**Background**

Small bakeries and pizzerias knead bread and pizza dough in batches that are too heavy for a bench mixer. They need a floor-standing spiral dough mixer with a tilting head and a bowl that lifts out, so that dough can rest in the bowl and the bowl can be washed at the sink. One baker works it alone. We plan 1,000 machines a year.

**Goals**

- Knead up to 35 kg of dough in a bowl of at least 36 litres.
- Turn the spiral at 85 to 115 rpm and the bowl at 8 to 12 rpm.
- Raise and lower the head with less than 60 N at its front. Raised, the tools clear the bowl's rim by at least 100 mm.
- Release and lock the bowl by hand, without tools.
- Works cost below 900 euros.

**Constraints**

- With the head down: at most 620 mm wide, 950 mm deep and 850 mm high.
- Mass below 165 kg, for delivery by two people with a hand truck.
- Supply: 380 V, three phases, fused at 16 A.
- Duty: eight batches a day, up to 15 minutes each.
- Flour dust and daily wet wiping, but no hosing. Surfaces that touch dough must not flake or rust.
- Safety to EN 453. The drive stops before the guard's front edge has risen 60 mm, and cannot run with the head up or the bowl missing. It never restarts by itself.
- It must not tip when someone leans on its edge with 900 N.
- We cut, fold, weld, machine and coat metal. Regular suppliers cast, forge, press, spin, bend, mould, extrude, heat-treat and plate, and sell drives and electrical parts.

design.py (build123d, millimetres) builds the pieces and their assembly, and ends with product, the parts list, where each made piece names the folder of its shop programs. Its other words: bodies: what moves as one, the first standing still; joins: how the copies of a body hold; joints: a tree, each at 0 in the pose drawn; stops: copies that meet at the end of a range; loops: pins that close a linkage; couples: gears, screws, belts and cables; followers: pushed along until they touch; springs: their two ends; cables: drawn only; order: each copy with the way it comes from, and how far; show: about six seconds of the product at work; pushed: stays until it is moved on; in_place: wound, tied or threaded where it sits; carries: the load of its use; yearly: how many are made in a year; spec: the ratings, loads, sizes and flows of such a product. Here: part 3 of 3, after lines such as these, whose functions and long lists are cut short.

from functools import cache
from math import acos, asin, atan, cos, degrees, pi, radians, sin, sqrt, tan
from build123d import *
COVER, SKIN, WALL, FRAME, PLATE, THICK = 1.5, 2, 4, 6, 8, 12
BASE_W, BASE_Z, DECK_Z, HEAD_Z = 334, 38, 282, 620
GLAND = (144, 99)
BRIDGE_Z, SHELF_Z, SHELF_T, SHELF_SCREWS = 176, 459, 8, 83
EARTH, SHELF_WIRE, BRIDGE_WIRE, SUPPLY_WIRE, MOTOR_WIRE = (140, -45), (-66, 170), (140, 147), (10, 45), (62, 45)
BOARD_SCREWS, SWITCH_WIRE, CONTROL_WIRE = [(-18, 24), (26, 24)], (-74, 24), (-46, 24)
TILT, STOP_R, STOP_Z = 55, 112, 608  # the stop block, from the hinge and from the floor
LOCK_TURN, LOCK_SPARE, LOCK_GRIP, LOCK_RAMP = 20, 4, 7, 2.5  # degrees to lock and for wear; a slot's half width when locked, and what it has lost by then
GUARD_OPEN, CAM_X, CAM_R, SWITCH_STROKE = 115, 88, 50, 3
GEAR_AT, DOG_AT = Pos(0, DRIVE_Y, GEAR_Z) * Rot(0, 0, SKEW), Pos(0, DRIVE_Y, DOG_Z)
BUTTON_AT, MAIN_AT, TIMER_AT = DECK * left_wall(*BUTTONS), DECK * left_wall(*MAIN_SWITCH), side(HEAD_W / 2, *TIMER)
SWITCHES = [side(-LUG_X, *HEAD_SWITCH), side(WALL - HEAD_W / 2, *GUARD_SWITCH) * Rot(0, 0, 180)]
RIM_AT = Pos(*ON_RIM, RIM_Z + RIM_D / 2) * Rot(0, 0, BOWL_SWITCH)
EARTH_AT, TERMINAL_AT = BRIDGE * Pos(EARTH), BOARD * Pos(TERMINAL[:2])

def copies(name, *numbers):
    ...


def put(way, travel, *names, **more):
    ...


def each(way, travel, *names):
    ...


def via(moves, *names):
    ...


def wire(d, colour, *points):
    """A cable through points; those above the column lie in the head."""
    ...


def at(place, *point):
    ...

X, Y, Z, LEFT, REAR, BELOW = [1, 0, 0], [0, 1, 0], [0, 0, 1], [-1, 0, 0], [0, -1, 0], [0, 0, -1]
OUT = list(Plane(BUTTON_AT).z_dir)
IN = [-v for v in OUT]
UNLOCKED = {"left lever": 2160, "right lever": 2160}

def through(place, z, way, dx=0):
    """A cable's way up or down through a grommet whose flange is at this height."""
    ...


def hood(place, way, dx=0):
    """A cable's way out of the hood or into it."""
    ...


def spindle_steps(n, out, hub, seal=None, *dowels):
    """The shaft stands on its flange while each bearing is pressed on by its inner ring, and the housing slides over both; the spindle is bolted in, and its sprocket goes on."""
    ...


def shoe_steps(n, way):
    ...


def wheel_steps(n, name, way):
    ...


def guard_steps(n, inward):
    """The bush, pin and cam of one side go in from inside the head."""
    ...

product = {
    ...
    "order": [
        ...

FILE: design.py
        {"group": "buffer", "steps": [{"put": ["Buffer-1"]}, put(BELOW, 25, "Buffer nut-1")]}, put(Z, 90, "@buffer"),
        *each(REAR, 30, "Cable gland-1", copies("Hinge leaf", 1, 2)), *via([[0, 20, 0], [0, 0, 90]], copies("Hinge screw", 1, 2, 3, 4)),
        {"group": "table", "steps": [{"put": ["Carrier-1"]}, put(Z, 20, "Centring ring-1"), put(BELOW, 20, "Lock disc-1"), {"put": ["Edge trim-1"], "in_place": "wound"},
                                     *each(BELOW, 20, *[copies(n, 1, 2, 3) for n in ("Slide washer", "Wave washer", "Guide screw")])]},
        *each(Z, 400, "@table", copies("Carrier screw", 1, 2, 3)),

        {"group": "bowl", "steps": [{"put": ["Bowl plate-1"]}, put(BELOW, 20, copies("Bowl stud", 1, 2, 3)), put(Z, 20, "Bowl-1"), put(Z, 20, "Bowl rim-1")]},
        put(Z, 400, "@bowl"),
        {"group": "guard", "steps": [{"put": ["Guard-1"]}, put(BELOW, 20, "Guard skirt-1"), put(Z, 30, copies("Guard ear", 1, 2)), put(BELOW, 20, copies("Guard glide", 1, 2)), put(Z, 20, copies("Glide screw", 1, 2))]},
        {"group": "spiral", "steps": [{"put": ["Spiral hub-1"]}, put(BELOW, 30, "Spiral-1")]}, wheel_steps(2, "Head wheel", BELOW), shoe_steps(2, Z),
        {"group": "breaker", "steps": [{"put": ["Breaker flange-1"]}, put(BELOW, 30, "Breaker bar-1")]},
        {"group": "bowl switch", "steps": [{"put": ["Bowl switch-1", "Bowl switch plunger-1"]}, put(BELOW, 50, "Switch nut-1")]},
        {"group": "head", "steps": [
            {"put": ["Head shell-1"]}, put(Z, 130, "Head bed-1"), *via([[25, 0, 0], [0, 0, 120]], "Weld nut-1"), *via([[-25, 0, 0], [0, 0, 120]], "Weld nut-2"),
            put(Y, 30, "Head nose-1"), put(REAR, 20, "Head back-1"), put(BELOW, 20, "Spring lug-2", "Stop hook-1"),
            put(Y, 300, "@guard"), *guard_steps(1, 1), *guard_steps(2, -1), *via([[26, 0, 0], [0, 0, 60]], ["Limit switch-2", "Limit switch plunger-2"], copies("Switch screw", 3, 4)),
            *each(X, 170, ["Timer-1", "Timer knob-1"], copies("Unit screw", 5, 6)), put(Z, 160, "Wire gland-1"), put(Z, 160, "@bowl switch"), put(REAR, 30, copies("Hinge leaf", 3, 4)),
            *via([[0, 20, 0], [30, 0, 0], [0, 0, 120]], copies("Hinge screw", 5, 6)), *via([[0, 20, 0], [-30, 0, 0], [0, 0, 120]], copies("Hinge screw", 7, 8)),
            *spindle_steps(2, BELOW, "@wheel 2"), *spindle_steps(3, BELOW, "Spiral pinion-1", "Seal-2", copies("Dowel", 3, 4)),
            put(BELOW, 100, "Gas spring tube-1", "Gas spring rod-1"), *via([[-32, 0, 0], [0, 0, -330]], "Gas spring screw-2"),
            *via([[0, 0, 5], [-20, 0, 0], [0, 0, 130]], "@shoe 2"), *each(Z, 130, copies("Shoe washer", 3, 4), copies("Shoe screw", 3, 4)), {"put": ["Head chain-1"], "in_place": "wound"},
            *each(BELOW, 60, copies("Guard spacer", 1, 2, 3, 4), "Fixed guard-1", copies("Fixed guard washer", 1, 2, 3, 4), copies("Fixed guard screw", 1, 2, 3, 4)),
            put(BELOW, 100, "@spiral"), put(BELOW, 32, copies("Spiral screw", 1, 2, 3)), *via([[0, 0, -20], [0, 200, 0]], "@breaker"), *each(Z, 130, copies("Lock washer", 10, 11, 12, 13), copies("Breaker screw", 1, 2, 3, 4))]},
        put(Z, 400, "@head"), put(X, 45, "Hinge pin-1"), put(LEFT, 45, "Hinge pin-2"), put(LEFT, 40, "Clamp lever-1"), put(X, 40, "Clamp lever-2"),
        *via([[-26, 0, 0], [0, -200, 0]], "Gas spring screw-1"),  # the gas spring is pinned unloaded, at its full length, with the head up
        *via([[0, 0, 3], [0, -120, 0]], "@switchgear"), put(REAR, 120, copies("Plate screw", 1, 2)),
        put(Z, 140, "Head cover-1"), put(Z, 20, copies("Cover screw", *range(1, 7))), *each(REAR, 40, copies("Back screw", 1, 2), "Rear panel-1", copies("Panel screw", *range(1, 8))),
    ],

    "cables": [
        wire(10, "black", (GLAND[0], -17, GLAND[1], Y), (GLAND[0], 12, GLAND[1], Y), (140, 32, 170), (70, 30, 232), *through(SUPPLY_WIRE, DECK_Z, Z, 2), (-40, 52, 318), (*at(TERMINAL_AT, 2, -32, 25), Z)),  # supply lead

        wire(3, "green", (*at(TERMINAL_AT, 13, -32, 12), BELOW), (-30, 66, 312), *through(SUPPLY_WIRE, DECK_Z, BELOW, -5.5), (40, 58, 245), (120, 100, 215), (*at(EARTH_AT, 1.5, 16, 3), REAR)),  # earth
        wire(3, "green", (*at(EARTH_AT, -1.5, 16, 3), Y), (122, 130, 192), (120, 195, 188), (*at(GEAR_AT, 60, 175, 20), LEFT)),  # earth of the motor
        wire(7, "black", (*at(TERMINAL_AT, -8, 32, 25), Z), (-78, 28, 405), (-80, 26, 335), *hood(SWITCH_WIRE, Y, -3.6), (-66, 122, 340), (-40, 116, 400), (*at(MAIN_AT, 10, 0, -55), OUT)),  # to the main switch
        wire(7, "black", (*at(MAIN_AT, -8, 8, -55), IN), (-40, 145, 400), (-58, 135, 330), *hood(SWITCH_WIRE, REAR, 3.6), (-55, 25, 312), (15, 12, 345), (30, 12, 405), (48, 32, 428), (55, 52, 414, BELOW)),  # three phases to the contactor
        wire(7, "black", (*MOTOR_WIRE, 314, BELOW), *through(MOTOR_WIRE, DECK_Z, BELOW), (115, 75, 245), *through(BRIDGE_WIRE, BRIDGE_Z + PLATE, BELOW), (130, 240, 130), (*at(GEAR_AT, 60, 200, 0), LEFT)),  # and on to the motor
        wire(5, "black", (48, 70, 414, Z), (35, 68, 428), (20, 65, 413, BELOW)),  # two phases to the transformer
        wire(2, "green", (-30, 60, 413, Z), (-43, 62, 424), (*at(TERMINAL_AT, 12, 32, 22), BELOW)),  # one pole of the 24 V is earthed, so a chafed wire blows the fuse
        wire(2, "red", (-30, 72, 343, BELOW), *hood(CONTROL_WIRE, Y, -3), (-62, 168, 380), *through(SHELF_WIRE, SHELF_Z + SHELF_T, Z, -3), (*at(BUTTON_AT, -8, -13, -35), OUT)),  # 24 V to stop and start
        wire(2, "red", (*at(BUTTON_AT, -8, 13, -35), IN), (-56, 175, 570), (-50, 192, 607), (*at(SWITCHES[0], -6, -6, 12), LEFT)),  # on to the head switch
        wire(2, "red", (*at(SWITCHES[0], 6, -6, 12), X), (-44, 197, 608), (-60, 165, 585), (-60, 70, 560), (-15, 32, 525), (0, 24, 570), (-48, 30, 621, Z), (-48, 30, 645, Z),
             (0, 40, 650), (65, 45, 629), (88, 90, 627, Y), (88, 290, 627, Y), (67, 340, 627), (67, 400, 628), (66, 490, 640), (*at(TIMER_AT, 0, 6, -28), X)),  # a loop for the hinge, and along the head's floor to the timer
        wire(2, "red", (*at(TIMER_AT, 0, -6, -28), LEFT), (0, 490, 640), (-65, 470, 650), (-72, 430, 705), (*at(SWITCHES[1], -6, -6, 12), LEFT)),  # the guard switch
        wire(2, "red", (*at(SWITCHES[1], 6, -6, 12), X), (-72, 370, 690), (-52, 332, 672), (*at(RIM_AT, 0, 8, 60), REAR)),  # the bowl switch
        wire(2, "red", (*at(RIM_AT, 0, -8, 60), REAR), (-68, 292, 642), (-88, 265, 627, REAR), (-88, 90, 627, REAR), (-70, 42, 655), (-52, 30, 645, BELOW), (-52, 30, 621, BELOW), (-8, 18, 565), (-22, 26, 518),
             (-62, 70, 500), (-62, 150, 505), *through(SHELF_WIRE, SHELF_Z + SHELF_T, BELOW, 3), (-54, 168, 370), *hood(CONTROL_WIRE, REAR, 3), (0, 66, 312), (39.5, 70, 325, X)),  # the coil
        wire(2, "blue", (39.5, 55, 330, LEFT), (28, 57, 332), (20, 60, 343, Z)),  # back to the transformer
        wire(4, "red", (39.5, 60, 320, LEFT), (0, 58, 314), *hood(CONTROL_WIRE, Y), (-58, 172, 375), *through(SHELF_WIRE, SHELF_Z + SHELF_T, Z), (*at(BUTTON_AT, 0, 0, -35), OUT)),  # the holding contact, across start
    ],
    "carries": [{"on": ["Bowl-1"], "newtons": 380}],
    "spec": {"size": [548, 840, 750], "grams": 148000, "volts": 380, "watts": 1500, "loads": [{"joint": "spiral", "newton_metres": 100}]},
    "show": [{"move": {"guard": GUARD_OPEN, "disc": -LOCK_TURN}, "seconds": 0.6}, {"move": {"guard": 0, "main switch": 90, "timer": 120}, "seconds": 0.6}, {"move": {"start": 3}, "seconds": 0.1},
             {"move": {"drive": 720, "start": 0}, "seconds": 2.5, "steady": True}, {"move": UNLOCKED, "seconds": 0.7}, {"move": {"head": TILT}, "seconds": 1},
             {"move": {"disc": 0}, "seconds": 0.3}, {"move": {"bowl": 40}, "seconds": 0.5}],
}
